**Kick-off: spot welding robot arm with its gun**

Car body plants and the firms that build their lines want a floor-standing spot welding robot arm that arrives with its gun fitted. We plan 300 a year, at a middle price. Buyers compare quotes, but a stopped line costs them more than the arm does.

What it has to do:

- Carry 50 kg, gun included, with 1,630 mm from the axis it turns about to the centre of its wrist.
- Work all round its foot, ±180°, at 170°/s. The tool rolls at 200°/s, and no other joint is slower than 130°/s.
- Come back to a taught spot within ±0.2 mm at the wrist.
- Keep the gun on a spot while its elbow swings clear of a pillar or a neighbouring robot.
- Have no line that can catch on a car body between elbow and tool flange. Caught hoses are the usual cause of stops.
- Press with 5.9 kN and weld with 15 kA at 5 % duty. The gun opens at least 55 mm, reaches spots 100 mm in from a panel's edge, and takes 20 mm caps to ISO 5821. No weld current may pass into the arm.

What it has to fit:

- The gun comes off at an ISO 9409-1-125-6-M10 flange.
- The foot stands on a 500 mm square pad. Connections may overhang at the rear.
- Arm and gun together weigh at most 800 kg.
- The cell supplies 200 V three-phase at 5 kVA, weld power at 500 V and 1,000 Hz, and water at 4 bar. Controller and weld timer have their own cabinets.

Spatter, grease and dripping water are normal. If power fails, the arm holds its pose. A runaway turn at the foot must end against metal, and must cost no more than a cheap part.

The designer's answer:

## What 50 kg at full stretch asks of the joints

I put the gun's centre of mass 0.3 m in front of the flange and the flange 350 mm from the wrist centre. The payload then hangs 0.65 m from the wrist, 1.26 m from the elbow and 2.13 m from the shoulder. Link masses are estimates.

| Joint | Gravity, N m | Drive, rated / peak, N m | Brake, N m |
|---|---|---|---|
| S, turn at foot | none | 1,960 / 4,900 (gear's limit) | 43 × 118 = 5,070 |
| L, shoulder | 9.81 × (50 × 2.13 + 251 × 0.72) = 2,820 | 28 × 162 × 0.75 = 3,402 / 8,505 | 6,970 |
| E, arm roll; U, elbow | 9.81 × (50 × 1.26 + 72 × 0.46) = 940 | 15 × 121 × 0.75 = 1,361 / 2,236 | 3,025 |
| R, forearm roll; B, wrist bend | 9.81 × (50 × 0.65 + 17 × 0.15) = 344 | 680 / 1,070 | 968 |
| T, tool roll | about 50, at 0.1 m off axis | 242 / 433 | 303 |

The shoulder carries its load without a balancer.

## Seven joints, and lines inside the arm

| Choice | Taken | Rejected, and why |
|---|---|---|
| Number of joints | seven, with a roll (E) in the lower arm | Six joints fix the elbow once the gun is placed, so it can't swing clear |
| Lines past the elbow | through hollow joints | Outside, ±125° of wrist bend at 135 mm radius needs a loose loop of 2.18 × 0.135 = 0.29 m, just where bodies catch it |
| Shoulder gear | solid cycloidal reducer, lines outside it | The largest hollow gear here, that of S, bears 1,960 N m, and 2,820 is needed |
| Transformer | on the gun | In the cabinet, 15 kA × √0.05 = 3.35 kA must pass the arm: about 335 mm² of copper each way at 10 A/mm². On the gun, 275 A × √0.05 = 61 A passes in 35 mm² |
| Gun | C-shaped, straight stroke | An equal-armed pincer loads its pivot with 11.8 kN, and its tips swing on an arc |

The links measure 875 and 610 mm, and the shoulder stands 145 mm forward of the turning axis.

## Hollow drives in three sizes

E and U share the large size, R and B the medium one, and T has the small one. Each has a crossed roller bearing, a strain wave gear, a frameless motor, a brake and an absolute encoder round a hollow shaft. Shaft bores are 64, 50 and 42 mm. A liner that doesn't spin with the shaft leaves 59, 45 and 37 mm for the lines.

At the foot, a motor on the axis would block the harness. It stands 175 mm to the side and drives a 108-tooth wheel with a 32-tooth pinion, ahead of a hollow reducer of 34.86 to 1. The harness rises through a 79 mm liner.

## Stopping a full turn

A fixed lug as wide as its pin would take away part of the ±180°. So a 40 mm pin under the turret swings a flap aside, and the flap meets its pocket at 182° either way. A runaway drive can pass its gear's limit and push with 28 × 2.5 × 118 × 0.75 / 0.21 = 29.5 kN. The soft S355 flap bends at 345 × 20 × 54² / 4 / 72 = 70 kN, and is then renewed. But at full stretch and 170°/s the arm brings at least ½ × (50 × 2.28² + 251 × 0.87²) × 2.97² = 2.0 kJ, which takes nearly 30 mm of bending, or nearly 50 mm if the drive still pushes. Whether the flap still holds the pin then, and pin and reducer stay whole, must be worked out before release. Two polyurethane buffers are there to catch the shoulder; their size must still be checked against its energy and its drive's push.

## Pressing 5.9 kN

A 5 mm lead ball screw needs 5,900 × 0.005 / (2π × 0.9) = 5.2 N m. The motor gives 3.6 N m continuously and more only for short peaks, so full force is for the weld only.

The fixed arm hangs on three 16 mm shoulder screws. The electrode line lies 169 mm from their centre, which puts about 11 kN on the worst one, or 27 MPa in double shear. Laminate sleeves and linings insulate that arm, a laminate cup insulates the rod, and a laminate plate with bushes separates the gun from the flange.

## Materials and processes at 300 a year

This volume pays for sand-casting patterns, but hardly for die-casting tools. Cored castings also give closed, stiff links with room for the lines. Every seat needs machining stock and must face a side that a cutter can reach.

| Pieces | Material | Process |
|---|---|---|
| Base | cast iron | sand cast, milled |
| Turret, lower arm | ductile iron | sand cast, milled |
| Four links past the elbow roll, their covers, gun frame | aluminium A356 | sand cast, milled |
| Drive frames, caps, rear covers, encoder hubs | aluminium 6061-T6 | turned, drilled |
| Hollow shafts, push rod, stop pin | 42CrMo4 | turned; push rod and stop pin also ground |
| S wheel and pinion | 16MnCr5 | hobbed, case hardened |
| Weld box, its ends and lid | steel DC01 | laser cut; box and lid folded |
| Lids, brackets, vanes | steel S235 | laser cut; some folded or rolled |
| Gun bracket | aluminium 6061-T6 | milled |
| Electrode holders; current bar | brass; copper | milled |
| Insulation | phenolic laminate | turned or milled |

Iron stays low, where it is stiff and costs the shoulder less. The outer links in iron would weigh about 2.6 times as much, and the shoulder has only 580 N m to spare.

Reducers, servo motors, gear sets, bearings, brakes, transformer, ball screw, electrode shanks and connectors are bought.

## Lines from floor to gun

Motor, signal, weld and water lines enter at the rear of the base. Those of the S and L motors end on the turret. The rest pass the shoulder in a sleeve and enter the lower arm 322 mm above it, and the gun's lines come out through windows behind the tool flange. Lines are gripped on both sides of the joints they pass; at T they slide through grommets to clamps on the gun. Water cools the transformer, both caps and the diodes in series.

## Building and servicing

Hollow drives are built on the bench and go in from the base outward. At each S and L reducer seat a pilot centres, and a dowel in a radial slot only sets the angle, so the two don't fight. A driver reaches the inner flange screws of E and R through plugged 12 mm holes. The harness is pulled in with the covers off. A 6 mm gauge pin sets each arm joint's zero.

## Check against the brief

| Target | Verdict |
|---|---|
| 50 kg | Drives and brakes bear it at rest. The gun's parts must still be summed to show that it stays within 50 kg. Gravity takes an estimated 60 % of the E and R bearings' tilting rating, so the controller limits acceleration at full stretch; to be tested |
| 1,630 mm | Met: 145 + 875 + 610 |
| ±180° at the foot | Met; hard stop at 182° |
| Speeds | To be tested. S and L need 3,330 and 3,510 rpm of their motors' 4,000 |
| ±0.2 mm | To be tested. Play in the S teeth alone is 0.30 / 135 / 34.86 × 1,630 = 0.10 mm in all |
| Elbow swings clear | Met: S, L, E and U swing it while R, B and T keep the gun's angle, as far as their travel allows in that pose |
| No line to catch, elbow to flange | Missed over the last 46 mm, where the gun's lines come out of windows just behind the flange; up to there they run inside the arm. A smooth hood on the cable outlet must cover windows and lines until these are past the flange; its size has to be worked out, and it makes the wrist bulkier |
| 5.9 kN, 15 kA at 5 % | Force: 5.2 N m, in the motor's short peaks. Current: 3.35 kA / (36 × 12 mm) = 7.8 A/mm² in the shunt. Both to be tested |
| Opening 55 mm, throat 100 mm | Met: 64 and 121 mm |
| 20 mm caps, ISO flange | Met in hole circle, pilots and caps; three 44 mm cable windows interrupt the flange's face |
| No weld current in the arm | Insulated at flange, fixed arm and rod; to be tested |
| 500 mm pad | Met: foot 438 × 454 mm |
| 800 kg | Met: 685 kg, estimated |
| 5 kVA; water at 4 bar | Too little for a full-stretch lift at 130°/s, which takes 2,820 × 2.27 = 6.4 kW before losses. The controller's cabinet needs an energy store, still to be sized; mean power and water are to be tested over a real cycle |
| Holds without power | All seven arm joints have brakes; to be tested |
| Runaway at the foot | Flap sized by hand for the drive's push, not yet for the arm's energy; to be tested |
| Spatter and water | Missed at the cable outlet: only two of its three windows hold grommets, and the third stands open to drips and spatter. A blind grommet must close it, held in two grooves like the others. The elbow covers are closed, because cooling slots would let drips and spatter in; the heat of the drives behind them is to be tested, and so is the rest |
| 300 a year, middle price | Processes suit the volume; not costed, which must be done before release |

The harness's life stays open. The hollow joints bend the weld cores to about 3.5 diameters, so the harness is a wearing part, to be renewed at each overhaul. A flexing test must show that it lasts that long; if not, the cores must be split into thinner ones. 
E, U, R, B and T have no metal end stops; the controller alone limits them. A fault in it could twist the 500 V cores and water lines until they tear, so a separate safety-rated position monitor in the controller's cabinet opens the stop circuit, which cuts drive and weld power and lets the brakes close. Whether the one encoder in each drive is a safe enough source for it must still be checked; the angle each joint needs to stop has to be worked out, and comes off its travel.

The hood, the blind grommet with its grooves and the joint travel reduced for stopping aren't yet in the model that follows. All three must be in it, and the position monitor and the energy store in the cabinet, before we release the arm for production.

design.py (build123d, millimetres) builds the pieces and their assembly, and ends with product, the parts list, where each made piece names the folder of its shop programs. Part 1 of 5:

FILE: design.py
"""Seven-axis spot welding robot, 50 kg payload and 1630 mm reach, with a C-type servo gun."""

from dataclasses import dataclass
from functools import cache
from math import acos, asin, atan2, ceil, cos, degrees, hypot, pi, radians, sin, tan
from typing import NamedTuple

from build123d import *


# ---------------------------------------------------------------- axes and pose
SHOULDER_OUT, SHOULDER_UP = 145, 540
LOWER_ARM, FOREARM, HAND = 875, 610, 350
POSE = {"S": 0, "L": -29, "E": 0, "U": 77, "R": 0, "B": 45, "T": 0}  # from the arm straight up
RANGE = {"S": (-180, 180), "L": (-60, 125), "E": (-170, 170), "U": (-125, 125), "R": (-170, 170), "B": (-125, 125), "T": (-180, 180)}

# ---------------------------------------------------------------- shop practice
PIPE, PLUG_THREAD = 9.728, 10  # R 1/8
PITCH = {2.5: 0.45, 3: 0.5, 4: 0.7, 5: 0.8, 6: 1, 8: 1.25, PIPE: 0.907, 10: 1.5, 12: 1.75, 16: 2, 20: 2.5}
CLEAR = {2.5: 2.9, 3: 3.4, 4: 4.5, 5: 5.5, 6: 6.6, 8: 9, 10: 11, 12: 13.5, 16: 17.5}
HEAD = {2.5: 4.5, 3: 5.5, 4: 7, 5: 8.5, 6: 10, 8: 13, 10: 16, 12: 18, 16: 24}  # ISO 4762
SINK = {3: 6.5, 4: 8, 5: 10, 6: 11, 8: 15, 10: 18, 12: 20, 16: 26}
POINT = 140  # drill point
LEAD_IN = 0.8
PLAY, CAST_PLAY = 0.04, 0.1  # of a pilot in a turned bore, and in a milled one
PRESS = 0.02  # of a bearing in its housing
DOWEL_FLOAT = 2  # of a dowel along its slot
DOWEL_POSITION = 0.02  # zone of paired dowel holes, which are reamed in one set-up
STOCK = 3  # on cast faces that are machined
RIDGE, FACE_DRAFT = 5.5, 1.2  # stock on a face that crosses the parting, and its slope from there
SPARE = 9  # a cast body runs this far past such a face
DRAFT = 2
SEAM = 2  # gap between links that turn on each other
CORE_PRINT = 45
FLIP = Rot(180, 0, 0)
O_GROOVE = {1.5: (2, 1.15, 2.5), 2.5: (3.3, 1.9, 4)}  # cord: width, depth, and the seat's diameter less the ring's bore; a squeeze of about 20 %
WAY_RING = (11, 2.5)  # bore and cord of the O-ring that seals a grease way where it crosses a reducer's bolted face


class Holes(NamedTuple):
    """Like holes in one face, whose z points out of the metal. kind: drill, tap, ream or flat."""
    face: Plane
    spots: list
    d: float
    depth: float
    kind: str = "drill"
    fine: float = 0

    @property
    def pitch(self):
        return self.fine or PITCH.get(self.d, 0)

    @property
    def drill_d(self):
        return {"tap": round(self.d - self.pitch + 0.01, 1), "ream": self.d - (0.2 if self.d <= 13 else 0.5)}.get(self.kind, self.d)

    @property
    def drill_depth(self):
        return self.depth + {"tap": 3 * self.pitch, "ream": 2}.get(self.kind, 0)

    @property
    def places(self):
        return [self.face.location * Pos(*spot) for spot in self.spots]


class Bore(NamedTuple):
    """A stepped bore into a face: (diameter, depth) from the mouth inward, each mouth with a lead-in."""
    face: Plane
    steps: list


class DowelSlot(NamedTuple):
    """A blind slot that points at the pilot in the middle of its face: the pilot centres, and a dowel of diameter d only clocks."""
    face: Plane
    spot: tuple
    d: float
    depth: float

    @property
    def mouth(self):
        with BuildSketch(self.face) as slot:
            with Locations(self.spot):
                SlotCenterToCenter(DOWEL_FLOAT, self.d + PLAY, rotation=degrees(atan2(self.spot[1], self.spot[0])))
        return slot.sketch.face()


class Facing(NamedTuple):
    """All metal above the face, out to this diameter, is milled away."""
    face: Plane
    d: float


def facing(way, at, x=0, y=0):
    """The plane that looks along an axis ("+Z", "-Y" ...) and cuts it at that place; x, y shift it in itself."""
    normal = Vector(*[float(way[0] + "1") * (way[1] == axis) for axis in "XYZ"])
    plane = Plane(normal * (at if way[0] == "+" else -at), x_dir=(0, 1, 0) if way[1] == "X" else (1, 0, 0), z_dir=normal)
    return Plane(plane.from_local_coords((x, y, 0)), x_dir=plane.x_dir, z_dir=normal)


def polar(r, angle):
    return r * cos(radians(angle)), r * sin(radians(angle))


def ring(d, count, first=0, without=()):
    return [polar(d / 2, first + k * 360 / count) for k in range(count) if k not in without]


def grid(width, height, x=0, y=0):
    return [(x + i * width / 2, y + j * height / 2) for i in (-1, 1) for j in (-1, 1)]


def on(place, spots, z=0):
    return [place * Pos(x, y, z) for x, y in spots]


def outline(points, plane=Plane.XY):
    """A sketch through corners (x, y) or (x, y, radius)."""
    with BuildSketch(plane) as sketch:
        with BuildLine():
            Polyline(*[p[:2] for p in points], close=True)
        make_face()
        for x, y, radius in (p for p in points if len(p) == 3):
            fillet(sketch.vertices().sort_by_distance((x, y, 0))[0], radius)
    return sketch.sketch


def section(points):
    """Half section (radius, height) of a round piece about Z."""
    return outline(points, Plane.XZ)


def round_body(points, plane=Plane.XY):
    """A solid of revolution about the plane's z."""
    with BuildPart() as body:
        revolve(section(points), axis=Axis.Z)
    return plane.location * body.part


def band(inner, outer, low, high):
    return [(inner / 2, low), (outer / 2, low), (outer / 2, high), (inner / 2, high)]


def o_groove(r, z, cord=1.5):
    """The corners of an O-ring's groove in an outside face, from low to high."""
    wide, deep, _ = O_GROOVE[cord]
    return [(r, z - wide / 2), (r - deep, z - wide / 2), (r - deep, z + wide / 2), (r, z + wide / 2)]


def way_ring_seat(face, spot):
    """The flat seat for the O-ring at the mouth of a grease way."""
    bore, cord = WAY_RING
    return Holes(face, [spot], bore + 2 * cord, O_GROOVE[cord][1], "flat")


def block(x, y, z):
    """A box between (from, to) on each axis."""
    return Solid.make_box(*(abs(b - a) for a, b in (x, y, z)), Plane((min(x), min(y), min(z))))


def cutters(feature):
    """What a group of holes, a bore, a slot or a facing takes out of a piece."""
    if isinstance(feature, DowelSlot):
        return [Solid.extrude(feature.mouth, -feature.face.z_dir * feature.depth)]
    if isinstance(feature, Facing):
        return [round_body(band(0, feature.d, 0, 2 * SPARE), feature.face)]
    if isinstance(feature, Bore):
        points, top = [(0, 0)], 0
        for d, depth in feature.steps:
            points += [(d / 2 + LEAD_IN, -top), (d / 2, -top - LEAD_IN), (d / 2, -depth)]
            top = depth
        return [round_body([*points, (0, -top)], feature.face)]
    r, core, end = feature.d / 2, feature.drill_d / 2, feature.drill_depth
    step = [(core, -feature.depth), (core, -end)] if core < r else []
    tip = end + (0 if feature.kind == "flat" else core / tan(radians(POINT / 2)))
    tool = round_body([(0, 0), (r, 0), (r, -feature.depth), *step, (0, -tip)])
    return [place * tool for place in feature.places]


def machine(*features):
    """Cuts the features into the part that is being built."""
    for feature in features:
        add(cutters(feature), mode=Mode.SUBTRACT)


def threads(*features):
    return [{"male": False, "d": f.d, "pitch": f.pitch, "from": list(p.position), "to": list((p * Pos(0, 0, -f.depth)).position)}
            for f in features if isinstance(f, Holes) and f.kind == "tap" for p in f.places]


def pear(y, r, half, tail, corner):
    """The outline of a link at y: round about the Y axis, straight flanks, and a crowned tail toward -Z."""
    x, z, crown = half - corner, corner - tail, 12
    flank, end = degrees(atan2(z, x) + acos((r - corner) / hypot(x, z))), crown - 90

    def on_corner(angle, side):
        return side * (x + polar(corner, angle)[0]), y, z + polar(corner, angle)[1]

    hip = [(side * polar(r, flank)[0], y, polar(r, flank)[1]) for side in (1, -1)]
    tip = (0, y, on_corner(end, 1)[2] - on_corner(end, 1)[0] * tan(radians(crown / 2)))
    return Wire([Edge.make_three_point_arc(hip[1], (0, y, r), hip[0]),
                 Edge.make_line(hip[0], on_corner(flank, 1)),
                 Edge.make_three_point_arc(*(on_corner(a, 1) for a in (flank, (flank + end) / 2, end))),
                 Edge.make_three_point_arc(on_corner(end, 1), tip, on_corner(end, -1)),
                 Edge.make_three_point_arc(*(on_corner(a, -1) for a in (end, (flank + end) / 2, flank))),
                 Edge.make_line(on_corner(flank, -1), hip[1])])


def lofted(rows, ruled=False):
    """A link's body through rows (y, radius, half width of the tail, length of the tail, corner radius)."""
    return Solid.make_loft([pear(*row) for row in rows], ruled)


def roof(face, ridge=RIDGE, size=1400):
    """What lies above a cast face's stock: two slopes that fall from a ridge over its y axis."""
    drop = size / 2 * tan(radians(FACE_DRAFT))
    with BuildPart() as wedge:
        extrude(outline([(0, 0), (size / 2, -drop), (size / 2, 60), (-size / 2, 60), (-size / 2, -drop)], Plane.XZ), size / 2, both=True)
    return face.offset(ridge).location * wedge.part


def blended(slab, neck, radius, where=None):
    """Two cast bodies as one, with a fillet where they meet: all round, or on the edges whose middle passes the test."""
    with BuildPart() as both:
        add(slab)
        add(neck)
        fillet([edge for edge in new_edges(slab, neck, combined=both.part) if where is None or where(edge @ 0.5)], radius)
    return both.part


# ---------------------------------------------------------------- hollow actuators: sizes
@dataclass(frozen=True)
class Actuator:
    """z = 0 is the output face; gear, bearings, motor, brake and encoder follow toward -z."""
    name: str
    od: int  # outer ring of the crossed roller bearing
    gear: int  # length of the strain wave gear
    out: int  # output ring
    spline: int  # flexspline
    circle: int  # screws in the outer ring
    out_circle: int  # screws in the output ring
    screw: int
    small_screw: int
    dowel: int
    shaft: int
    bore: int
    cap: int  # thickness of the output cap
    wave: int  # width of the wave generator
    bearing: tuple  # name, outside, width
    seal: tuple  # outside, width
    stator: tuple  # outside, bore, stack, winding head
    brake: int
    body: int  # pilot of the frame
    flange: int
    gear_size: int
    ratio: int
    gear_torque: tuple  # N m that the gear bears on average, and at starts and stops
    watts: int
    motor_torque: float  # N m, continuous
    brake_torque: int
    dome: int  # the rear cover's outer ring stands so much higher, with room in it for the sockets and their leads
    grams: tuple  # outer ring, output ring, wave generator, stator, rotor, brake, brake disc

    grip = property(lambda a: 4 * a.screw + 2)  # under the heads in the outer ring
    wave_screw = property(lambda a: min(a.wave, 20))
    wave_circle = property(lambda a: a.shaft + a.small_screw + 7)
    proud = property(lambda a: a.screw)  # the output stands out of the outer ring
    seat = property(lambda a: -a.gear - a.flange)
    hub = property(lambda a: a.seal[0] + 6)  # pilot for the next link
    collar = property(lambda a: a.shaft + 2 * a.small_screw + 12)
    wave_front = property(lambda a: -a.cap - 2)
    wave_back = property(lambda a: a.wave_front - a.wave)
    bearing_front = property(lambda a: a.wave_back - 2 * a.small_screw)
    bearing_back = property(lambda a: a.bearing_front - 2 * a.bearing[2] - a.seal[1] - 2)
    wall_back = property(lambda a: min(a.bearing_back, -a.gear - 7))
    stack_front = property(lambda a: a.wall_back - 2 - a.stator[3])
    stack_back = property(lambda a: a.stack_front - a.stator[2])
    brake_front = property(lambda a: a.stack_back - a.stator[3] - 2)
    brake_back = property(lambda a: a.brake_front - a.brake)
    frame_back = property(lambda a: a.brake_back + BRAKE_FLANGE)
    ring_back = property(lambda a: a.brake_back - RING_T - 0.1)  # rear flank of the snap ring's groove
    disc_at = property(lambda a: a.brake_back - BOARD_POST - BOARD_T - DISC_GAP)
    back = property(lambda a: a.brake_back - COVER_DEPTH)
    dome_back = property(lambda a: a.back - a.dome)
    dome_bore = property(lambda a: a.stator[0] - 2 * PLUGS[a.power][0] - 12)  # inner wall of the pocket in the dome
    liner = property(lambda a: a.bore - 2)
    lead_r = property(lambda a: (a.stator[0] + a.stator[1]) // 4)
    power = property(lambda a: "Plug M23" if a.watts > 2000 else "Power plug M12")
    spread = property(lambda a: 28 if a.body > 120 else 60)  # of the two sockets, on either side of +x
    lead_angle = property(lambda a: 100 if a.body > 120 else 12)  # where the leads of stator and brake come out
    cover_circle = property(lambda a: (a.body + a.stator[0]) / 2 - 0.5)
    mount_spots = property(lambda a: ring(a.circle, 12, 0, without=(0, 3, 6, 9)))
    out_spots = property(lambda a: ring(a.out_circle, 12, 15))
    thread = property(lambda a: 2 * a.screw + 2)


BRAKE_FLANGE, BOARD_POST, BOARD_T, DISC_GAP, COVER_DEPTH = 4, 5, 1.6, 3.4, 20
AIR_GAP, HUB_HIGH, PILOT_LONG, SHOULDER_T = 0.4, 7, 10, 1.5
RING_T, RING_WIDE, RING_DEEP = 1.5, 2.8, 0.8  # the snap ring that takes the wave generator's thrust
LARGE = Actuator("Large", 240, 66, 186, 146, 216, 166, 10, 4, 8, 75, 64, 9, 22, ("6815", 95, 10), (90, 8), (170, 112, 30, 9), 28, 186, 14,
                 58, 120, (1547, 2236), 2400, 15, 25, 17, (7400, 4500, 2000, 3600, 1400, 3300, 500))
MEDIUM = Actuator("Medium", 190, 52, 146, 114, 172, 130, 8, 4, 6, 60, 50, 8, 16, ("6812", 78, 10), (72, 7), (134, 90, 24, 7), 24, 150, 12,
                  45, 120, (806, 1070), 1200, 7.5, 8, 10, (3700, 2100, 860, 1700, 750, 1750, 280))
SMALL = Actuator("Small", 142, 38, 108, 80, 128, 94, 6, 3, 5, 50, 42, 7, 12, ("6810", 65, 7), (60, 6), (100, 70, 20, 6), 20, 114, 10,
                 32, 100, (281, 433), 500, 3.2, 3, 14, (1580, 900, 250, 750, 330, 750, 140))


# ---------------------------------------------------------------- arm links
# Each link is drawn about its pitch axis, Y. Its roll axis lies along -Z and its cover on the -Y side.
RIM = 20  # width of the face under a cover
COVER_WALL, COVER_SCREW, COVER_SEAT = 5, 6, 10
NOTCH = 12  # the screw seats open to the edge, so that a cutter can run in
ELBOW = (128, 100, 228, 42)  # outline of the elbow covers: radius, half width, tail, corner
WRIST, CARRIER = (108, 68, 200, 40), (108, 84, 232, 40)
ELBOW_RIM, ELBOW_CROWN, ELBOW_SEAM = 115, 56, 15
WRIST_RIM, WRIST_CROWN = 105, 52
E_SEAM, R_SEAM = 640, 255  # along the lower arm, and along the forearm
E_FACE, R_FACE, T_FACE = 622, 235, 292  # output faces along lower arm, forearm and hand
U_FACE, B_FACE = 77, 48  # output faces across elbow and wrist
INNER_SEAT = 204  # screw heads inside the elbow links
WEB = 16  # the plate that is screwed to a pitch actuator
ZERO_PIN, ZERO_DEEP = 6, 8
DRIVER_HOLE, DRIVER_PLUG = 12, 5  # a straight driver reaches the screws inside the elbow links through the barrel
WASHER = {8: (16, 1.6), 10: (20, 2)}  # captive under the heads on the roll flanges, so that full preload doesn't crush the aluminium
# The harness is clamped under each cover, on a bridge across the opening
GRIPS = {"Elbow clamp": (43.5, 32.5, 46, 2), "Carrier clamp": (43.5, 32.5, 32, 5), "Wrist clamp": (43.5, 29.5, 32, 7.5)}  # width and height of the bundle, x of the screws, thickness of the floor
BRIDGES = {ELBOW: (101.5, -90, -108, "Elbow clamp"), CARRIER: (84.5, -82, -88, "Carrier clamp"), WRIST: (75, -85, -70, "Wrist clamp")}  # x and z of its screws, z of the clamp


def cover_seats(shape):
    """Screws of a cover, each (x, z, the way to the edge): on each side two at the round end, two on the flank and one in the corner of the tail."""
    r, half, tail, corner = shape
    edge = RIM / 2 + 1
    flank = pear(0, r - edge, half - edge, tail - edge, corner - edge).edges().filter_by(GeomType.LINE).sort_by(Axis.X)[-1]
    ends = sorted((flank @ 0, flank @ 1), key=lambda p: -p.Z)
    right = [*((*polar(r - edge, angle), angle) for angle in (55, 10)),
             *(((p := ends[0] + (ends[1] - ends[0]) * k).X, p.Z, degrees(atan2(ends[0].Z, ends[0].X))) for k in (0.22, 0.62)),
             (half - corner + polar(corner - edge, -45)[0], corner - tail + polar(corner - edge, -45)[1], -45)]
    return [(side * round(x), round(z), round(90 - side * (90 - angle))) for x, z, angle in right for side in (1, -1)]


def cover_spots(shape):
    return [seat[:2] for seat in cover_seats(shape)]


def cover_notches(shape):
    """The middle lines of the notches that the screw heads lie in."""
    return [((x, z), (x + polar(RIM, angle)[0], z + polar(RIM, angle)[1])) for x, z, angle in cover_seats(shape)]


def crown_rows(shape, crown, wall=0):
    """Rows of a domed cover, from its rim at y = 0 to its top; with a wall, those of its inside."""
    r, half, tail, corner = shape
    rows = [(SPARE, r - wall + 0.4, half - wall + 0.4, tail - wall + 0.4, corner - wall)]
    for rise, inward in ((0.15, 0.012), (0.42, 0.06), (0.66, 0.19), (0.84, 0.4), (0.95, 0.68), (1, 1)):
        side = inward * (half - wall - 16)
        rows.append((-rise * (crown - wall), r - wall - 1.05 * side, half - wall - side, tail - wall - 0.45 * side, (corner - wall) * (1 - 0.75 * inward)))
    return rows


@cache
def cover_skin(shape, crown):
    return lofted(crown_rows(shape, crown))


@cache
def cover_room(shape, crown):
    with BuildPart() as room:
        add(lofted([(2 * SPARE, *crown_rows(shape, crown, COVER_WALL)[0][1:]), *crown_rows(shape, crown, COVER_WALL)[1:]]))
        boss = round_body([(0, -2 * SPARE - 1), (10.2, -2 * SPARE - 1), (12.4, crown), (0, crown)])
        add([facing("-Y", 0, *spot).location * boss for spot in cover_spots(shape)], mode=Mode.SUBTRACT)
    return room.part


def cover_cuts(shape):
    return {"rim": Facing(facing("+Y", 0), 2 * shape[2] + 60), "holes": Holes(facing("+Y", 0), flipped(cover_spots(shape)), CLEAR[COVER_SCREW], COVER_SEAT + 1)}


def make_cover(shape, crown):
    with BuildPart() as cover:
        add(cover_skin(shape, crown))
        add(cover_room(shape, crown), mode=Mode.SUBTRACT)
        machine(*cover_cuts(shape).values())
        with BuildSketch(facing("-Y", -COVER_SEAT)):
            for ends in cover_notches(shape):
                SlotArc(Edge.make_line(*ends), NOTCH)
        extrude(amount=crown, mode=Mode.SUBTRACT)
    return cover.part


def make_elbow_cover():
    return make_cover(ELBOW, ELBOW_CROWN)


def make_wrist_cover():
    return make_cover(WRIST, WRIST_CROWN)


def make_carrier_cover():
    return make_cover(CARRIER, WRIST_CROWN)


def inset(row, by):
    y, r, half, tail, corner = row
    return y, r - by, half - by, tail - by, max(corner - by, 8)


def link_skin(rows, neck, blend, rim, seam, end):
    """A link as cast: the body round its pitch axis and the neck round its roll axis, with stock on the three faces."""
    with BuildPart() as skin:
        add(blended(lofted(rows), round_body(neck), blend))
        r = rows[0][1] + 7
        with BuildPart(mode=Mode.PRIVATE) as barrel:
            extrude(outline([(0, r), (r, r + 5), (r, -r), (-r, -r), (-r, r + 5)], facing("+Y", seam)), 2 * SPARE, dir=(0, 1, 0))
        add(roof(facing("+Y", seam)) & barrel.part, mode=Mode.SUBTRACT)
        add(roof(facing("-Y", -rim)), mode=Mode.SUBTRACT)
        add(roof(facing("-Z", end)), mode=Mode.SUBTRACT)
    return skin.part


def bridge_spots(shape):
    x, z, *_ = BRIDGES[shape]
    return [(-x, z), (x, z)]


def rim_cuts(shape, rim):
    face = facing("-Y", -rim)
    return {"rim": Facing(face, 2 * shape[2] + 60), "cover threads": Holes(face, cover_spots(shape), COVER_SCREW, 14, "tap"), "bridge threads": Holes(face, bridge_spots(shape), 5, 10, "tap")}


def zero_notch(face, *spot):
    """A half-round notch in the edge of a seam. A gauge pin lies in the notches of two links when their joint stands at zero."""
    return Holes(face, [spot], ZERO_PIN, ZERO_DEEP, "flat")


def mount_cuts(a, output, mouth, key):
    """Seat, pilot, threads and dowel for an actuator whose output face is given; its bore opens at mouth."""
    seat, deep = output.offset(a.seat), mouth - a.seat
    steps = [(a.od + 2, deep), (a.body, deep + 32)] if deep else [(a.body, 32)]
    return {f"{key} bore": Bore(output.offset(mouth), steps),
            f"{key} threads": Holes(seat, a.mount_spots, a.screw, a.thread, "tap"),
            f"{key} dowel": Holes(seat, [polar(a.circle / 2, 15)], a.dowel, a.dowel + 2, "ream")}


def output_cuts(a, face, shroud, spots, grip, key):
    """The face that is screwed to an actuator's output, inside a shroud of that height round the gear."""
    steps = [(a.od + 3, shroud - a.proud + 3), (a.out + 3, shroud)] if shroud else []
    return {f"{key} bore": Bore(face.offset(shroud), [*steps, (a.hub, shroud + HUB_HIGH + 1), (a.liner - 2, shroud + grip + 2)]),
            f"{key} holes": Holes(face, spots, CLEAR[a.screw], grip + 4),
            f"{key} dowel": Holes(face, [(a.out_circle / 2, 0)], a.dowel, a.dowel + 2, "ream")}


def neck_spots(a, inside):
    """Screws of a roll flange, seen from the actuator: four inside the link, four outside it."""
    return [s for k, s in enumerate(a.out_spots) if k in ((1, 2, 3, 4) if inside else (7, 8, 9, 10))]


def flipped(spots):
    return [(x, -y) for x, y in spots]


def seat_pocket(half, deep, high):
    """The ledge for the screw heads inside an elbow link, milled through the cover's opening."""
    corners = [(-half, -INNER_SEAT, 10.5), (half, -INNER_SEAT, 10.5), (half, high - INNER_SEAT, 10.5), (-half, high - INNER_SEAT, 10.5)]
    return corners, facing("-Y", -ELBOW_RIM), deep


def driver_holes(a):
    return Holes(facing("+Z", ELBOW[0] + 1), flipped(neck_spots(a, True)), DRIVER_HOLE, 36)


# Upper section: from the E actuator to the elbow; it holds the U actuator.
UPPER_ROWS = [(-ELBOW_RIM - SPARE, *ELBOW), (-80, 128, 100, 227, 44), (-45, 128, 94, 220, 46), (-10, 128, 70, 182, 44), (ELBOW_SEAM + SPARE, 128, 40, 134, 30)]
UPPER_FLANGE, UPPER_STEP = E_FACE - LOWER_ARM, E_SEAM + 1 - LOWER_ARM
UPPER_NECK = [(0, UPPER_FLANGE - SPARE), (104, UPPER_FLANGE - SPARE), (104, -220, 6), (68, -196, 22), (62, -156, 22), (0, -140)]
E_ZERO = 105
UPPER_POCKET, UPPER_SEAT = seat_pocket(79.5, 68, 30), 219


@cache
def upper_skin():
    return link_skin(UPPER_ROWS, UPPER_NECK, 9, ELBOW_RIM, ELBOW_SEAM, UPPER_FLANGE)


@cache
def upper_room():
    # cored inside
    seat, lip = U_FACE + LARGE.seat, inset(UPPER_ROWS[0], RIM)[1:]
    with BuildPart() as room:
        add(lofted([(-ELBOW_RIM - CORE_PRINT, *lip), (-95, *lip), (-85, 119, 90, 201, 30), (-48, 119, 84, 201, 30), (seat - 30, 119, 74, 192, 30)], True))
        ledge = STOCK - INNER_SEAT  # cast with stock, so that all four inner screws get a milled seat
        extrude(outline([(-108, ledge - 16), (-92, ledge), (0, ledge), (0, ledge - 16)], Plane.YZ), ELBOW[0], both=True, mode=Mode.SUBTRACT)
        add(round_body([(0, -40), (LARGE.body / 2 - STOCK, -40), (LARGE.body / 2 - STOCK, seat + STOCK), (LARGE.od / 2 - 2, seat + STOCK),
                        (LARGE.od / 2 - 2, ELBOW_SEAM + CORE_PRINT), (0, ELBOW_SEAM + CORE_PRINT)], facing("+Y", 0)))
        bore = LARGE.liner / 2 - 2 - STOCK
        add(round_body([(0, UPPER_FLANGE - CORE_PRINT), (bore, UPPER_FLANGE - CORE_PRINT), (bore, -230), (54, -208, 10), (52, -163, 14), (0, -150)]))
        extrude(outline([(-26, -190, 8), (26, -190, 8), (26, -147, 8), (-26, -147, 8)], facing("-Y", -10)), 30)
    return room.part


def upper_cuts():
    a, flange = LARGE, facing("-Z", UPPER_FLANGE)
    return {**rim_cuts(ELBOW, ELBOW_RIM),
            "seam": Facing(facing("+Y", ELBOW_SEAM), 272),
            **mount_cuts(a, facing("+Y", U_FACE), ELBOW_SEAM - U_FACE, "U"),
            "flange": Facing(flange, 230),
            **output_cuts(a, flange, 0, neck_spots(a, True), -INNER_SEAT - UPPER_FLANGE, "E"),
            "E outer holes": Holes(flange, neck_spots(a, False), CLEAR[a.screw], -UPPER_SEAT - UPPER_FLANGE + 2),
            "E sinks": Holes(facing("+Z", 40 - UPPER_SEAT), flipped(neck_spots(a, False)), WASHER[a.screw][0] + 1, 40, "flat"),
            "driver holes": driver_holes(a), "U zero": zero_notch(facing("+Y", ELBOW_SEAM), -ELBOW[0], 0), "E zero": zero_notch(facing("-Z", UPPER_STEP), -E_ZERO, 0)}


def make_upper_section():
    corners, rim, deep = UPPER_POCKET
    with BuildPart() as link:
        add(upper_skin())
        add(upper_room(), mode=Mode.SUBTRACT)
        machine(*upper_cuts().values())
        revolve(section(band(LARGE.out, 230, UPPER_FLANGE, UPPER_STEP)), axis=Axis.Z, mode=Mode.SUBTRACT)
        extrude(outline(corners, rim), -deep, mode=Mode.SUBTRACT)
    return link.part


# Forearm root: from the elbow to the R actuator.
ROOT_SEAM = -ELBOW_SEAM - SEAM
ROOT_ROWS = [(-ELBOW_RIM - SPARE, *ELBOW), (-92, 128, 100, 226, 44), (-62, 128, 92, 217, 46), (-34, 128, 74, 190, 44), (ROOT_SEAM + SPARE, 128, 40, 134, 30)]
ROOT_END = 1 - R_SEAM
ROOT_NECK = [(0, ROOT_END - SPARE), (105, ROOT_END - SPARE), (105, -216, 10), (88, -179, 24), (46, -153, 25), (0, -141)]
ROOT_POCKET = seat_pocket(65, 78, 22)
ROOT_EARTH = (-58, 20)


@cache
def root_skin():
    return link_skin(ROOT_ROWS, ROOT_NECK, 3, ELBOW_RIM, ROOT_SEAM, ROOT_END)


@cache
def root_room():
    # cored inside
    lip, a = inset(ROOT_ROWS[0], RIM)[1:], LARGE
    with BuildPart() as room:
        add(lofted([(-ELBOW_RIM - CORE_PRINT, *lip), (-U_FACE - WEB - STOCK, *lip)]))
        ledge = STOCK - INNER_SEAT
        extrude(outline([(-62, ledge, 14), (62, ledge, 14), (72, -112, 14), (-72, -112, 14)], facing("-Y", -44)), 58)
        extrude(outline([(-27, ledge, 8), (27, ledge, 8), (27, -153, 8), (-27, -153, 8)], facing("-Y", -18)), 30)
        extrude(outline([(-56, ledge, 8), (56, ledge, 8), (56, -104, 8), (-56, -104, 8)], facing("-Y", -38)), 32)
        add(round_body([(0, -U_FACE - 30), (a.liner / 2 - 5, -U_FACE - 30), (a.liner / 2 - 5, STOCK - U_FACE), (a.out / 2 - 2, STOCK - U_FACE),
                        (a.out / 2 - 2, a.proud - U_FACE), (a.od / 2 - 2, a.proud - U_FACE), (a.od / 2 - 2, ROOT_SEAM + CORE_PRINT), (0, ROOT_SEAM + CORE_PRINT)], facing("+Y", 0)))
        a = MEDIUM
        add(round_body([(0, ROOT_END - CORE_PRINT), (a.od / 2 - 2, ROOT_END - CORE_PRINT), (a.od / 2 - 2, -R_FACE - a.proud), (a.out / 2 - 2, -R_FACE - a.proud),
                        (a.out / 2 - 2, -R_FACE - STOCK), (a.liner / 2 - 5, -R_FACE - STOCK), (a.liner / 2 - 5, -222), (48, -208, 8), (44, -163, 16), (0, -152)]))
    return room.part


def root_cuts():
    a, flange, grip = MEDIUM, facing("-Z", -R_FACE), R_FACE - INNER_SEAT
    return {**rim_cuts(ELBOW, ELBOW_RIM),
            "web": Bore(facing("-Y", -ELBOW_RIM), [(LARGE.out_circle + 24, ELBOW_RIM - U_FACE - WEB)]),
            "seam": Facing(facing("+Y", ROOT_SEAM), 272),
            **output_cuts(LARGE, facing("+Y", -U_FACE), U_FACE + ROOT_SEAM, LARGE.out_spots, WEB, "U"),
            "flange": Facing(facing("-Z", ROOT_END), 230),
            **output_cuts(a, flange, -R_FACE - ROOT_END, neck_spots(a, True) + neck_spots(a, False), grip, "R"),
            "R sinks": Holes(facing("+Z", 50 - INNER_SEAT), flipped(neck_spots(a, False)), WASHER[a.screw][0] + 1, 50, "flat"),
            "driver holes": driver_holes(a), "earth thread": Holes(facing("-Y", -U_FACE - WEB), [ROOT_EARTH], 5, 9, "tap"),
            "U zero": zero_notch(facing("+Y", ROOT_SEAM), -ELBOW[0], 0), "R zero": zero_notch(facing("-Z", ROOT_END), -ROOT_NECK[1][0], 0)}


def make_forearm_root():
    corners, rim, deep = ROOT_POCKET
    with BuildPart() as link:
        add(root_skin())
        add(root_room(), mode=Mode.SUBTRACT)
        machine(*root_cuts().values())
        extrude(outline(corners, rim), -deep, mode=Mode.SUBTRACT)
    return link.part


# Wrist carrier: it holds the R and B actuators.
CARRIER_SEAM = B_FACE + MEDIUM.seat
CARRIER_ROWS = [(-WRIST_RIM - SPARE, *CARRIER), (-85, 108, 84, 234, 40), (-58, 108, 75, 220, 40), (-32, 108, 58, 182, 38), (CARRIER_SEAM + SPARE, 108, 36, 118, 28)]
CARRIER_END, CARRIER_OUTPUT = R_SEAM + 1 - FOREARM, R_FACE - FOREARM
CARRIER_NECK = [(0, CARRIER_END - SPARE), (105, CARRIER_END - SPARE), (105, -266, 90), (80, -186, 70), (0, -140)]
FLUTE_D, FLUTE_PITCH, FLUTE_ENDS = 8, 18, [(105, -284), (98, -244)]  # three flutes in the neck; their ends as (radius, z)
CARRIER_WAY_R = 10  # the round corners of the harness way leave a full wall under the neck's blend


@cache
def carrier_skin():
    return link_skin(CARRIER_ROWS, CARRIER_NECK, 6, WRIST_RIM, CARRIER_SEAM, CARRIER_END)


@cache
def carrier_room():
    # cored inside
    lip, a = inset(CARRIER_ROWS[0], RIM)[1:], MEDIUM
    seat = CARRIER_OUTPUT - a.seat
    with BuildPart() as way:
        extrude(outline([(-10, -200), (-16, -158), (-44, -132), (-60, -132), (-60, -200)], Plane.YZ), 21, both=True)
        fillet(way.edges().filter_by(Plane.YZ), CARRIER_WAY_R)
    with BuildPart() as room:
        add(lofted([(-WRIST_RIM - CORE_PRINT, *lip), (-86, *lip), (-76, 100, 71, 218, 30), (CARRIER_SEAM - 28, 100, 56, 192, 30)], True))
        add(round_body(band(0, a.body - 2 * STOCK, -60, CARRIER_SEAM + CORE_PRINT), facing("+Y", 0)))
        add(way.part)
        add(round_body([(0, CARRIER_END - CORE_PRINT), (a.od / 2 - 2, CARRIER_END - CORE_PRINT), (a.od / 2 - 2, seat - STOCK), (a.body / 2 - STOCK, seat - STOCK),
                        (a.body / 2 - STOCK, seat + 26), (96, seat + 32), (96, -264, 30), (74, -192, 60), (0, -150)]))
    return room.part


def carrier_cuts():
    return {**rim_cuts(CARRIER, WRIST_RIM),
            "seam": Facing(facing("+Y", CARRIER_SEAM), 232),
            **mount_cuts(MEDIUM, facing("+Y", B_FACE), MEDIUM.seat, "B"),
            "flange": Facing(facing("-Z", CARRIER_END), 230),
            **mount_cuts(MEDIUM, facing("-Z", CARRIER_OUTPUT), CARRIER_OUTPUT - CARRIER_END, "R"),
            "B zero": zero_notch(facing("+Y", CARRIER_SEAM), CARRIER[0], 0), "R zero": zero_notch(facing("-Z", CARRIER_END), CARRIER_NECK[1][0], 0)}


def flute_ways():
    """Where the middle of the ball cutter runs."""
    return [[Vector(x, round((r * r - x * x) ** 0.5 + 2.6, 1), z) for r, z in FLUTE_ENDS] for x in (-FLUTE_PITCH, 0, FLUTE_PITCH)]


def flute(start, end):
    with BuildPart() as tool:
        with BuildSketch(Plane.XZ):
            with Locations((0, (end - start).length / 2)):
                SlotCenterToCenter((end - start).length, FLUTE_D, rotation=90)
            split(bisect_by=Plane.YZ)
        revolve(axis=Axis.Z)
    return Plane(start, x_dir=(1, 0, 0), z_dir=end - start).location * Rot(0, 0, 90) * tool.part


def make_wrist_carrier():
    with BuildPart() as link:
        add(carrier_skin())
        add(carrier_room(), mode=Mode.SUBTRACT)
        machine(*carrier_cuts().values())
        add([flute(*way) for way in flute_ways()], mode=Mode.SUBTRACT)
    return link.part


# Wrist end: from the B actuator to the flange; it holds the T actuator.
HAND_SEAM = -CARRIER_SEAM - SEAM
HAND_ROWS = [(-WRIST_RIM - SPARE, *WRIST), (-78, 108, 72, 206, 40), (-44, 108, 78, 206, 44), (-10, 108, 68, 180, 42), (HAND_SEAM + SPARE, 108, 36, 118, 28)]
HAND_END, T_ZERO = 2 - T_FACE, 83.5
HAND_NECK = [(0, HAND_END - SPARE), (84, HAND_END - SPARE), (84, -196, 70), (66, -140, 36), (0, -122)]


@cache
def hand_skin():
    return link_skin(HAND_ROWS, HAND_NECK, 6, WRIST_RIM, HAND_SEAM, HAND_END)


@cache
def hand_room():
    # cored inside
    lip, a = inset(HAND_ROWS[0], RIM)[1:], MEDIUM
    with BuildPart() as room:
        add(lofted([(-WRIST_RIM - CORE_PRINT, *lip), (-86, *lip), (-78, 100, 60, 190, 30), (-B_FACE - WEB - STOCK, 100, 62, 190, 30)], True))
        extrude(outline([(-50, -190, 14), (50, -190, 14), (56, -86, 14), (-56, -86, 14)], facing("-Y", -6)), 68)
        extrude(outline([(-22, -150, 8), (22, -150, 8), (22, -122, 8), (-22, -122, 8)], facing("-Y", 2)), 12)
        add(round_body([(0, -B_FACE - 30), (a.liner / 2 - 5, -B_FACE - 30), (a.liner / 2 - 5, STOCK - B_FACE), (a.out / 2 - 2, STOCK - B_FACE),
                        (a.out / 2 - 2, a.proud - B_FACE), (a.od / 2 - 2, a.proud - B_FACE), (a.od / 2 - 2, HAND_SEAM + CORE_PRINT), (0, HAND_SEAM + CORE_PRINT)], facing("+Y", 0)))
        a = SMALL
        seat = -T_FACE - a.seat
        add(round_body([(0, HAND_END - CORE_PRINT), (a.od / 2 - 2, HAND_END - CORE_PRINT), (a.od / 2 - 2, seat - STOCK), (a.body / 2 - STOCK, seat - STOCK),
                        (a.body / 2 - STOCK, seat + 22), (75, seat + 28), (75, -196, 30), (60, -146, 25), (0, -130)]))
    return room.part


def hand_cuts():
    return {**rim_cuts(WRIST, WRIST_RIM),
            "web": Bore(facing("-Y", -WRIST_RIM), [(MEDIUM.out_circle + 20, WRIST_RIM - B_FACE - WEB)]),
            "seam": Facing(facing("+Y", HAND_SEAM), 232),
            **output_cuts(MEDIUM, facing("+Y", -B_FACE), B_FACE + HAND_SEAM, MEDIUM.out_spots, WEB, "B"),
            "flange": Facing(facing("-Z", HAND_END), 190),
            **mount_cuts(SMALL, facing("-Z", -T_FACE), -T_FACE - HAND_END, "T"),
            "B zero": zero_notch(facing("+Y", HAND_SEAM), WRIST[0], 0), "T zero": zero_notch(facing("-Z", HAND_END), T_ZERO, 0)}


def make_wrist_end():
    with BuildPart() as link:
        add(hand_skin())
        add(hand_room(), mode=Mode.SUBTRACT)
        machine(*hand_cuts().values())
    return link.part


# ---------------------------------------------------------------- lower arm (drawn like the links above)
L_OUTPUT, L_SEAM, L_SEAT, L_MOTOR, L_FAR = -92, -30, 0, 72, 128  # faces across the shoulder
L_CASE, L_BODY, L_OUT, L_CIRCLE, L_FLANGE, L_REAR = 295, 250, 222, 272, 28, 34  # cycloidal reducer of 3724 N m
L_SCREW_SEAT = L_OUTPUT - 23
ARM_FACE, ARM_INNER, ARM_WALL = -142, -36, 11
ARM_ROWS = [(ARM_INNER + 4, 165, 112, 500, 100), (-72, 165, 112, 500, 100), (-104, 158, 106, 493, 94), (-128, 140, 96, 482, 85), (-142, 114, 84, 470, 75), (ARM_FACE - SPARE, 86, 72, 458, 64)]
HEAD_R, HEAD_TOP = 133, 596
ARM_NECK = [(0, -HEAD_TOP - SPARE), (HEAD_R, -HEAD_TOP - SPARE), (HEAD_R, -478, 150), (102, -360, 300), (80, -215, 45), (0, -176)]
LID_W, LID_FROM, LID_TO, LID_T = 144, 298, 392, 5
LID_EDGE = 20
LID_SPOTS = [(side * (LID_W / 2 - 9), -z) for side in (-1, 1) for z in (LID_FROM, LID_TO)] + [(0, -LID_TO - LID_W / 2 + 9)]
COLLAR_SPOTS = ring(254, 4, 45)
L_SPOTS = [polar(r, 180 + 120 * k + a) for k in range(3) for r, angles in ((94, (-21, -7, 7, 21)), (70, (-10, 10))) for a in angles]
L_DOWEL = polar(80, 120)
CLAMP_AT, CLAMP_SPAN, BUNDLE_Y = 150, 84, -192
SCOOPS = [polar(146, 141), polar(146, 203)]  # the threads in them take the shipping bracket
SPARE_SPOTS, HEAD_SPOT = [(-80, -110), (80, -110)], facing("-X", 3 - HEAD_R, 0, 530)  # threads for the user's dress pack
L_ZERO, L_OUTLET = 164, 8  # the grease that is pressed in beside the motor comes out in the middle of the hub


@cache
def arm_skin():
    with BuildPart() as skin:
        add(blended(lofted(ARM_ROWS) - roof(facing("+Y", ARM_INNER), 0), round_body(ARM_NECK), 10, lambda p: p.Y < ARM_INNER - 4))
        add(round_body(band(0, 324, -60, L_SEAM - 1 + SPARE), facing("+Y", 0)) - roof(facing("+Y", L_SEAM - 1)))
        add(roof(facing("-Y", ARM_FACE)), mode=Mode.SUBTRACT)
        add(roof(facing("-Z", -HEAD_TOP)), mode=Mode.SUBTRACT)
    return skin.part


@cache
def arm_room():
    # cored inside
    a = LARGE
    seat, at = -E_FACE - a.seat, facing("-Y", -56)
    with BuildPart() as room:
        extrude(outline([(-112, -172, 20), (112, -172, 20), (88, -478, 80), (-88, -478, 80)], at), 72, taper=12)
        with BuildSketch(at):
            add(outline([(-130, -78, 4), (130, -78, 4), (120, -200), (-120, -200)]))
            Circle(140, mode=Mode.SUBTRACT)
        extrude(amount=52)
        with BuildSketch(facing("-Y", -110, 0, -(LID_FROM + LID_TO) / 2)):
            SlotCenterToCenter(LID_TO - LID_FROM, LID_W - 2 * LID_EDGE, rotation=90)
        extrude(amount=-ARM_FACE - 110 + CORE_PRINT)
        add(round_body([(0, -HEAD_TOP - CORE_PRINT), (a.od / 2 - 2, -HEAD_TOP - CORE_PRINT), (a.od / 2 - 2, seat - STOCK), (a.body / 2 - STOCK, seat - STOCK),
                        (a.body / 2 - STOCK, seat + 28), (HEAD_R - ARM_WALL, seat + 40), (HEAD_R - ARM_WALL, -480, 40), (91, -361, 300), (70, -222, 36), (0, -190)]))
    return room.part


@cache
def arm_recess():
    """The core that leaves room for the reducer."""
    return round_body([(0, L_OUTPUT + STOCK), (L_OUT / 2 - STOCK, L_OUTPUT + STOCK), (L_OUT / 2 - STOCK, L_OUTPUT + 9), (L_BODY / 2 - 1, L_OUTPUT + 9), (L_BODY / 2 - 1, -40),
                       (L_CASE / 2 - 1, -40), (L_CASE / 2 - 1, L_SEAM + CORE_PRINT), (0, L_SEAM + CORE_PRINT)], facing("+Y", 0))


def arm_cuts():
    face, seam, top = facing("-Y", ARM_FACE), facing("+Y", L_SEAM - 1), facing("-Z", -HEAD_TOP)
    deep = L_SEAM - 1 - L_OUTPUT
    return {"face": Facing(face, 1000),
            "lid threads": Holes(face, LID_SPOTS, 6, 10, "tap"),
            "clamp threads": Holes(face, [(side * CLAMP_SPAN / 2, -CLAMP_AT) for side in (-1, 1)], 8, 14, "tap"),
            "L sinks": Holes(face, L_SPOTS, SINK[12], L_SCREW_SEAT - ARM_FACE, "flat"),
            "L holes": Holes(facing("-Y", L_SCREW_SEAT), L_SPOTS, CLEAR[12], L_OUTPUT - L_SCREW_SEAT + 5),
            "scoop": Holes(face, SCOOPS, 26, 42, "flat"),
            "shipping thread": Holes(face.offset(-42), SCOOPS, 12, 18, "tap"),
            "spare threads": Holes(face, SPARE_SPOTS, 8, 14, "tap"),
            "grease outlet": Holes(face, [(0, 0)], PIPE, PLUG_THREAD, "tap"), "grease way": Holes(face.offset(-PLUG_THREAD), [(0, 0)], L_OUTLET, L_OUTPUT - ARM_FACE - PLUG_THREAD + 1),
            "head seat": Holes(HEAD_SPOT.offset(6), [(0, 0)], 26, 6, "flat"), "head thread": Holes(HEAD_SPOT, [(0, 0)], 8, 12, "tap"),
            "seam": Facing(seam, 330), "L zero": zero_notch(seam, -L_ZERO, 0),
            "L bore": Bore(seam, [(L_CASE + 3, 12), (L_BODY + 4, deep - 6), (L_OUT, deep)]),
            "L dowel": DowelSlot(facing("+Y", L_OUTPUT), *flipped([L_DOWEL]), 12, 14),
            "ring seat": way_ring_seat(facing("+Y", L_OUTPUT), (0, 0)),
            "top": Facing(top, 280),
            **mount_cuts(LARGE, facing("-Z", -E_FACE), HEAD_TOP - E_FACE, "E"),
            "collar threads": Holes(top, COLLAR_SPOTS, 5, 10, "tap")}


def make_lower_arm():
    with BuildPart() as link:
        add(arm_skin())
        add([arm_room(), arm_recess()], mode=Mode.SUBTRACT)
        machine(*arm_cuts().values())
    return link.part


COLLAR_HIGH, COLLAR_SEAT = E_SEAM - 1 - HEAD_TOP, 12
COLLAR = [(LARGE.od / 2 + 1, 0), (HEAD_R, 0), (HEAD_R, 18), (106, COLLAR_HIGH), (LARGE.out / 2 + 1.5, COLLAR_HIGH), (LARGE.out / 2 + 1.5, 19), (LARGE.od / 2 + 1, 19)]
COLLAR_HOLES = [Holes(facing("+Z", COLLAR_SEAT), COLLAR_SPOTS, CLEAR[5], COLLAR_SEAT + 2), Holes(facing("+Z", 34), COLLAR_SPOTS, 9, 34 - COLLAR_SEAT, "flat"),
                zero_notch(facing("+Z", COLLAR_HIGH), -E_ZERO, 0)]


def make_arm_collar():
    with BuildPart() as collar:
        revolve(section(COLLAR), axis=Axis.Z)
        machine(*COLLAR_HOLES)
    return collar.part


# ---------------------------------------------------------------- turret
DECK_LOW, DECK_TOP, MOTOR_PAD = 272, 349, 342
S_CASE, S_SPIGOT, S_CIRCLE, S_FLANGE = 372, 310, 340, 32  # hollow cycloidal reducer of 1960 N m
S_CARRIER, S_CARRIER_CIRCLE, S_SEAT, S_LINER = 270, 220, 178, 85
S_MODULE, WHEEL_TEETH, PINION_TEETH, GEAR_LOW, GEAR_W = 2.5, 108, 32, 287, 20
S_MOTOR_ANGLE = 136
S_MOTOR_AT = polar(S_MODULE * (WHEEL_TEETH + PINION_TEETH) / 2, S_MOTOR_ANGLE)
MOTOR_SQUARE, MOTOR_PILOT, MOTOR_CIRCLE = 180, 114.3, 200  # flange of a 3 to 4.4 kW servo motor
MOTOR_WELL = 240  # on the far side
MOTOR_SPOTS = ring(MOTOR_CIRCLE, 4, 45)
S_SPOTS = ring(S_CIRCLE, 16, 11.25, without=(5, 6))
DECK_R, VANE_ANGLES, VANE_SCREWS, VANE_SPREAD = 201, (-50, 50), 284, 12
S_INLET_ANGLE = 72  # the grease inlet lies clear of the far vane's end

BUFFERS, BUFFER_D, BUFFER_HIGH = [facing("+X", 228, 0, 366), facing("+Z", 527, -79, 0)], 50, 40  # the lower arm's neck meets them squarely, 4 degrees beyond its range
BUFFER_SINK, BUFFER_LUG = 24, [(-108, 531, 4), (-108, 510, 8), (0, 446), (0, 531)]
STOP_R, STOP_PIN, STOP_SEAT, STOP_OUT, STOP_LUG = 210, 40, 55, 40, 34  # the pin under the deck that ends the S axis' travel: in its socket, and out of it
STOP_GROOVE, STOP_SCREW_AT, STOP_PLAY = (36, 8), 28, 0.04  # a set screw keeps the pin from dropping
S_ZERO, S_ZERO_R = 80, 191  # at zero a gauge pin drops through the deck's rim, past the reducer, into a rib of the base
MOTOR_CLAMPS = {"S": ((-153, 12), 0), "L": ((-17, 168), 90)}  # where the cables of each flange motor are clamped, and the clamp's angle
POST_WIDE, POST_FOOT, POST_EARS = 30, 44, [(-16, 0), (16, 0)]
DECK = [(0, DECK_LOW - SPARE), (DECK_R, DECK_LOW - SPARE), (DECK_R, 300, 10), (150, 334, 40), (0, 338)]
PLATFORM = [(30, -178, 24), (45, 0), (-8, 226, 14), (-219, 226, 14), (-224, 0), (-206, -84, 40), (-132, -184, 30)]
PEDESTAL_LEAN = 8
PEDESTAL_ROWS = [(L_SEAM + 1 - STOCK, 163, 74, 246, 20), (0, 166, 82, 250, 20), (55, 163, 74, 248, 20), (100, 160, 58, 244, 20), (L_FAR + STOCK, 151, 36, 236, 20)]
L_CASE_SPOTS = ring(L_CIRCLE, 16, 11.25)
BRACKET_SPOTS, BRACKET_PAD = [(-190, -62), (-190, -12)], 344
GUARD_SPOTS = [(side * 24, -136) for side in (-1, 1)]
CHAMBER_TOP, SEAL_TOP, BORE_TOP = 312, 326, DECK_TOP + 2
# Open pockets keep the walls even: one under the platform, round deck and pinion, and one in the far side of the pedestal's foot
UNDER_POCKET, UNDER_TOP, UNDER_R, PINION_BOSS = [(-116, -174), (-127, -174, 20), (-198, -80, 30), (-214, 0), (-209, 215, 8), (-32, 215), (-20, 0)], 308, 190, 60
FOOT_POCKET, FOOT_FLOOR, FOOT_R = [(66, 340, 12), (168, 340, 12), (226, 440), (42, 440)], 10, 152
CLAMP_SPOTS, TOOLING = [(-130, -160), (-65, -157), (-21, 208)], 8.5  # holes that castings are screwed down by on the mill


def shoulder(way, y):
    return Plane(Vector(SHOULDER_OUT, y, SHOULDER_UP), x_dir=(1, 0, 0), z_dir=facing(way, 0).z_dir)


@cache
def turret_skin():
    with BuildPart() as platform:
        extrude(outline(PLATFORM, Plane.XY.offset(DECK_LOW - SPARE - 1)), DECK_TOP - DECK_LOW + 2 * SPARE, dir=(0, 0, 1))
        add(roof(Plane((0, 0, DECK_TOP), x_dir=(0, 1, 0)), 0), mode=Mode.SUBTRACT)
    deck = blended(round_body(DECK), platform.part, 8, lambda p: p.Z > DECK[2][1])
    pedestal = Pos(SHOULDER_OUT, 0, SHOULDER_UP) * Rot(0, PEDESTAL_LEAN, 0) * lofted(PEDESTAL_ROWS)
    with BuildPart() as skin:
        add(blended(deck, pedestal, 6, lambda p: not L_SEAM - 1 < p.Y < L_FAR + 2))
        add(round_body([(0, DECK_LOW - SPARE), (STOP_LUG, DECK_LOW - SPARE), (STOP_LUG, 334, 12), (0, 338)], facing("+Z", 0, STOP_R, 0)))
        add(round_body([(0, -50), (BUFFER_D / 2 + 2, -50), (BUFFER_D / 2 + 2, STOCK, 2), (0, STOCK + 1)], BUFFERS[0]))
        extrude(outline(BUFFER_LUG, Plane.XZ), BUFFER_D / 2 + 1, both=True, taper=DRAFT)
        add(roof(Plane((0, 0, DECK_LOW), x_dir=(0, 1, 0), z_dir=(0, 0, -1)), RIDGE + 0.4), mode=Mode.SUBTRACT)
    return skin.part


@cache
def gear_room():
    """The core of the cable bore and of the gear chamber, which closes round the wheel, has no pocket, and is cleaned from below."""
    return round_body([(0, DECK_LOW - CORE_PRINT), (S_SPIGOT / 2 - STOCK, DECK_LOW - CORE_PRINT), (S_SPIGOT / 2 - STOCK, 281), (143, 281), (143, CHAMBER_TOP, 6),
                       (S_LINER / 2 - 1, CHAMBER_TOP), (S_LINER / 2 - 1, BORE_TOP), (0, BORE_TOP)])


@cache
def open_pockets():
    with BuildPart() as under:
        with BuildSketch(Plane.XY.offset(UNDER_TOP)):
            add(outline(UNDER_POCKET))
            Circle(UNDER_R, mode=Mode.SUBTRACT)
            with Locations(S_MOTOR_AT):
                Circle(PINION_BOSS, mode=Mode.SUBTRACT)
        extrude(amount=DECK_LOW - UNDER_TOP - 2 * SPARE)
    with BuildPart() as foot:
        with BuildSketch(facing("-Y", FOOT_FLOOR)):
            add(outline(FOOT_POCKET))
            with Locations((SHOULDER_OUT, SHOULDER_UP)):
                Circle(FOOT_R, mode=Mode.SUBTRACT)
        extrude(amount=FOOT_FLOOR - L_FAR - 2 * SPARE)
        fillet(foot.edges().filter_by(Axis.Y).sort_by(Axis.Z)[-2:], 5)
    return under.part, foot.part


@cache
def shoulder_room():
    return round_body([(0, L_SEAM - CORE_PRINT), (L_CASE / 2 - 4, L_SEAM - CORE_PRINT), (L_CASE / 2 - 2, L_SEAT - STOCK), (L_BODY / 2 - STOCK, L_SEAT - STOCK), (L_BODY / 2 - STOCK, L_REAR + 8, 5),
                       (MOTOR_PILOT / 2 - STOCK, L_REAR + 8), (MOTOR_PILOT / 2 - STOCK, L_MOTOR + STOCK), (MOTOR_WELL / 2 - STOCK, L_MOTOR + STOCK),
                       (MOTOR_WELL / 2 - STOCK - 3, L_FAR + CORE_PRINT), (0, L_FAR + CORE_PRINT)], shoulder("+Y", 0))


def motor_clamp_place(joint):
    spot, angle = MOTOR_CLAMPS[joint]
    return Pos(*spot, MOTOR_PAD) * Rot(0, 0, angle)


def turret_cuts():
    under, pad = facing("-Z", DECK_LOW), facing("+Z", MOTOR_PAD, *S_MOTOR_AT)
    seam, far = shoulder("-Y", L_SEAM + 1), shoulder("+Y", L_FAR)
    return {"under": Facing(under, 700),
            "S bore": Bore(under, [(S_SPIGOT, 12)]),
            "seal bore": Bore(facing("-Z", CHAMBER_TOP), [(S_LINER + 20, SEAL_TOP - CHAMBER_TOP), (S_LINER + 3, BORE_TOP - CHAMBER_TOP)]),
            "S threads": Holes(under, flipped(S_SPOTS), 12, 20, "tap"),
            "S dowel": DowelSlot(under, (S_CIRCLE / 2, 0), 12, 14),
            "tooling holes": Holes(under, flipped(CLAMP_SPOTS), TOOLING, DECK_TOP - DECK_LOW),
            "S motor bore": Bore(pad, [(MOTOR_PILOT, 8), (96, MOTOR_PAD - S_TOP - 1)]),
            "S motor threads": Holes(pad, MOTOR_SPOTS, 12, 20, "tap"),
            "bracket threads": Holes(facing("+Z", BRACKET_PAD), BRACKET_SPOTS, 8, 16, "tap"),
            "L bore": Bore(seam, [(L_CASE + 2, L_SEAT - L_SEAM - 1), (L_BODY, L_REAR - L_SEAM + 2)]),
            "L threads": Holes(shoulder("-Y", L_SEAT), L_CASE_SPOTS, 12, 22, "tap"),
            "L dowel": DowelSlot(shoulder("-Y", L_SEAT), (L_CIRCLE / 2, 0), 10, 10.5),
            "L motor well": Bore(far, [(MOTOR_WELL, L_FAR - L_MOTOR), (MOTOR_PILOT, L_FAR - L_MOTOR + 2)]),
            "L motor pilot": Bore(shoulder("-Y", L_REAR + 8), [(MOTOR_PILOT, L_MOTOR + 2 * STOCK - L_REAR - 8)]),
            "L motor threads": Holes(shoulder("+Y", L_MOTOR), MOTOR_SPOTS, 12, 20, "tap"),
            "guard threads": Holes(far, GUARD_SPOTS, 8, 14, "tap"),
            "stop pin": Holes(under, [(STOP_R, 0)], STOP_PIN, STOP_SEAT, "flat"),
            "stop screw": Holes(radial(STOP_R + STOP_LUG, 0, DECK_LOW + STOP_SCREW_AT), [(0, 0)], 8, STOP_LUG - STOP_PIN / 2 + 4, "tap"),
            "S zero": Holes(under, [polar(S_ZERO_R, -S_ZERO)], ZERO_PIN, 40, "ream"), "L zero": zero_notch(seam, L_ZERO, 0),
            "clamp threads": Holes(facing("+Z", MOTOR_PAD), [tuple(p.position)[:2] for joint in MOTOR_CLAMPS for p in on(motor_clamp_place(joint), POST_EARS)], 5, 13, "tap"),
            "buffer seat": Holes(BUFFERS[0].offset(BUFFER_SINK), [(0, 0)], BUFFER_D, BUFFER_SINK, "flat"),
            **{f"buffer thread {k}": Holes(face, [(0, 0)], 12, 16, "tap") for k, face in enumerate(BUFFERS)}}


def radial(r, angle, z):
    """The plane that touches a round face about Z."""
    return Plane((*polar(r, angle), z), x_dir=(*polar(1, angle + 90), 0), z_dir=(*polar(1, angle), 0))


def vane_threads():
    return [Holes(radial(DECK_R, angle + side * VANE_SPREAD, VANE_SCREWS), [(0, 0)], 6, 11, "tap") for angle in VANE_ANGLES for side in (-1, 1)]


def grease_ports():
    """Inlet and vent of the S gears and of the L gears, whose old grease leaves on the reducers' far sides: each a thread for a flush plug, and the way on from it."""
    ports = [(radial(DECK_R, S_INLET_ANGLE, 289), [(0, 0)], 50), (facing("+Z", DECK_TOP), [(-100, -90)], 30), (shoulder("+Y", L_MOTOR), [(0, 105), (0, -105)], 22)]
    return [(Holes(face, spots, PIPE, PLUG_THREAD, "tap"), Holes(face.offset(-PLUG_THREAD), spots, 8, way)) for face, spots, way in ports]


def turret_pads():
    """Milled flats, each (corners, face): for the S motor, the cable bracket, the clamps of the motor cables, and the two sides of the shoulder."""
    half, long, wide = MOTOR_SQUARE / 2 + 1.5, POST_FOOT / 2 + 2, POST_WIDE / 2 + 2
    x, y = S_MOTOR_AT
    seat = [(-long, -wide - 12, 5.5), (long, -wide - 12, 5.5), (long, wide + 12, 5.5), (-long, wide + 12, 5.5)]
    return {"S motor pad": ([(x - half - 30, y - half), (x + half + 4, y - half, 31.5), (x + half + 4, y + half + 30), (x - half - 30, y + half + 30)], facing("+Z", MOTOR_PAD)),
            "bracket pad": ([(-260, -150), (-170, -150), (-170, 12, 10.5), (-260, 12)], facing("+Z", BRACKET_PAD)),
            **{f"{joint} clamp pad": (seat, Plane(motor_clamp_place(joint))) for joint in MOTOR_CLAMPS},
            "seam": ([(-180, -170), (180, -170), (180, 180), (-180, 180)], shoulder("-Y", L_SEAM + 1)),
            "far side": ([(-160, -170), (170, -170), (170, 180), (-160, 180)], shoulder("+Y", L_FAR))}


def buffer_ledge():
    """The flat on the lug that carries the rear buffer, milled from the seam's side."""
    x, z = BUFFERS[1].origin.X + BUFFER_D / 2 + 11, BUFFERS[1].origin.Z
    return [(x - 90, z), (x, z, 10.5), (x, z + 40), (x - 90, z + 40)], facing("-Y", L_SEAM + 1), BUFFER_D + 8


def stop_pin_section():
    """z = 0 is the underside of the deck."""
    r, (groove, wide) = (STOP_PIN - STOP_PLAY) / 2, STOP_GROOVE
    low, high = STOP_SCREW_AT - wide / 2 - 0.5, STOP_SCREW_AT + wide / 2 + 0.5
    return [(0, -STOP_OUT), (r - 1, -STOP_OUT), (r, 1 - STOP_OUT), (r, low), (groove / 2, low), (groove / 2, high), (r, high), (r, STOP_SEAT - 1), (r - 1, STOP_SEAT), (0, STOP_SEAT)]


def make_stop_pin():
    """Tempered to 34 HRC, so that it is tough; it stays elastic while the flap yields."""
    return make_turned(stop_pin_section())


def make_turret():
    ledge, seam, deep = buffer_ledge()
    with BuildPart() as turret:
        add(turret_skin())
        add([gear_room(), shoulder_room(), *open_pockets()], mode=Mode.SUBTRACT)
        for corners, face in turret_pads().values():
            extrude(outline(corners, face), 14, dir=face.z_dir, mode=Mode.SUBTRACT)
        extrude(outline(ledge, seam), deep, dir=(0, 1, 0), mode=Mode.SUBTRACT)
        machine(*turret_cuts().values(), *vane_threads(), *(holes for port in grease_ports() for holes in port))
    return turret.part


# ---------------------------------------------------------------- base
FOOT_T, BASE_TOP, DRUM_R, SHELF_LOW = 28, 237, 186, 150
RIB_TOP, ZERO_RIB_TOP = 204, 226  # the stop pin passes over both
FOOT = [(203, 80, 30), (227, 122, 25), (227, 227, 62), (88, 227, 25), (58, 203, 30), (-58, 203, 30), (-84, 222, 25), (-138, 222, 25), (-214, 146, 25), (-204, 90, 30)]
ANCHORS, LOCATORS = [(x, side * y) for x, y in ((200, 160), (115, 192.5), (-115, 192.5), (-176, 148)) for side in (1, -1)], [(166, 196), (166, -196)]
HOUSING_END, HOUSING_HALF, HOUSING_TOP, HOUSING_WALL = -425, 128, 226, 11
HOUSING_SIDE = -121  # milled for the weld box
PLATE_SPOTS = [(y, z) for y in (-110, 0, 110) for z in (40, 214)]  # at the rear
BOX_X, BOX_Z, BOX_DEEP, BOX_T = (-458, -332), (26, 256), 70, 2
BOX_SPOTS, BOX_INLET, INLET_D = [(x, z) for x in (-408, -344) for z in (52, 202)], (-376, 76), 50
TERMINAL_AT, TERMINAL_EARS = (BOX_INLET[0] - 8, 152), [(0, -33), (0, 33)]
TERMINAL_SPOTS = [(TERMINAL_AT[0] + x, TERMINAL_AT[1] + z) for x, z in TERMINAL_EARS]
BOX_EARTH = (-412, 68)
S_CARRIER_SPOTS = ring(S_CARRIER_CIRCLE, 12, 15)
LINER_FLANGE, LINER_LOW, LINER_PIN = 110, S_SEAT - 6, (49, 0)
SHELF_SPOTS, FOOT_FRONT, SIDE_MILL = ring(150, 8, 22.5), 224, 125  # tooling holes, a milled reference face and the cutter's run-out
SWITCH_R = STOP_R + STOP_PIN / 2 + 3  # the zone switch's face lets the stop pin pass
SWITCH, SWITCH_SPOTS, SWITCH_LEAD = Rot(0, 0, 24) * Pos(-SWITCH_R, 0, HOUSING_TOP), [(-21, -8), (-21, 8)], (-8, 0)
TUNNEL, TUNNEL_Z, TUNNEL_R = (140, 90), 89, 20  # from the housing into the drum
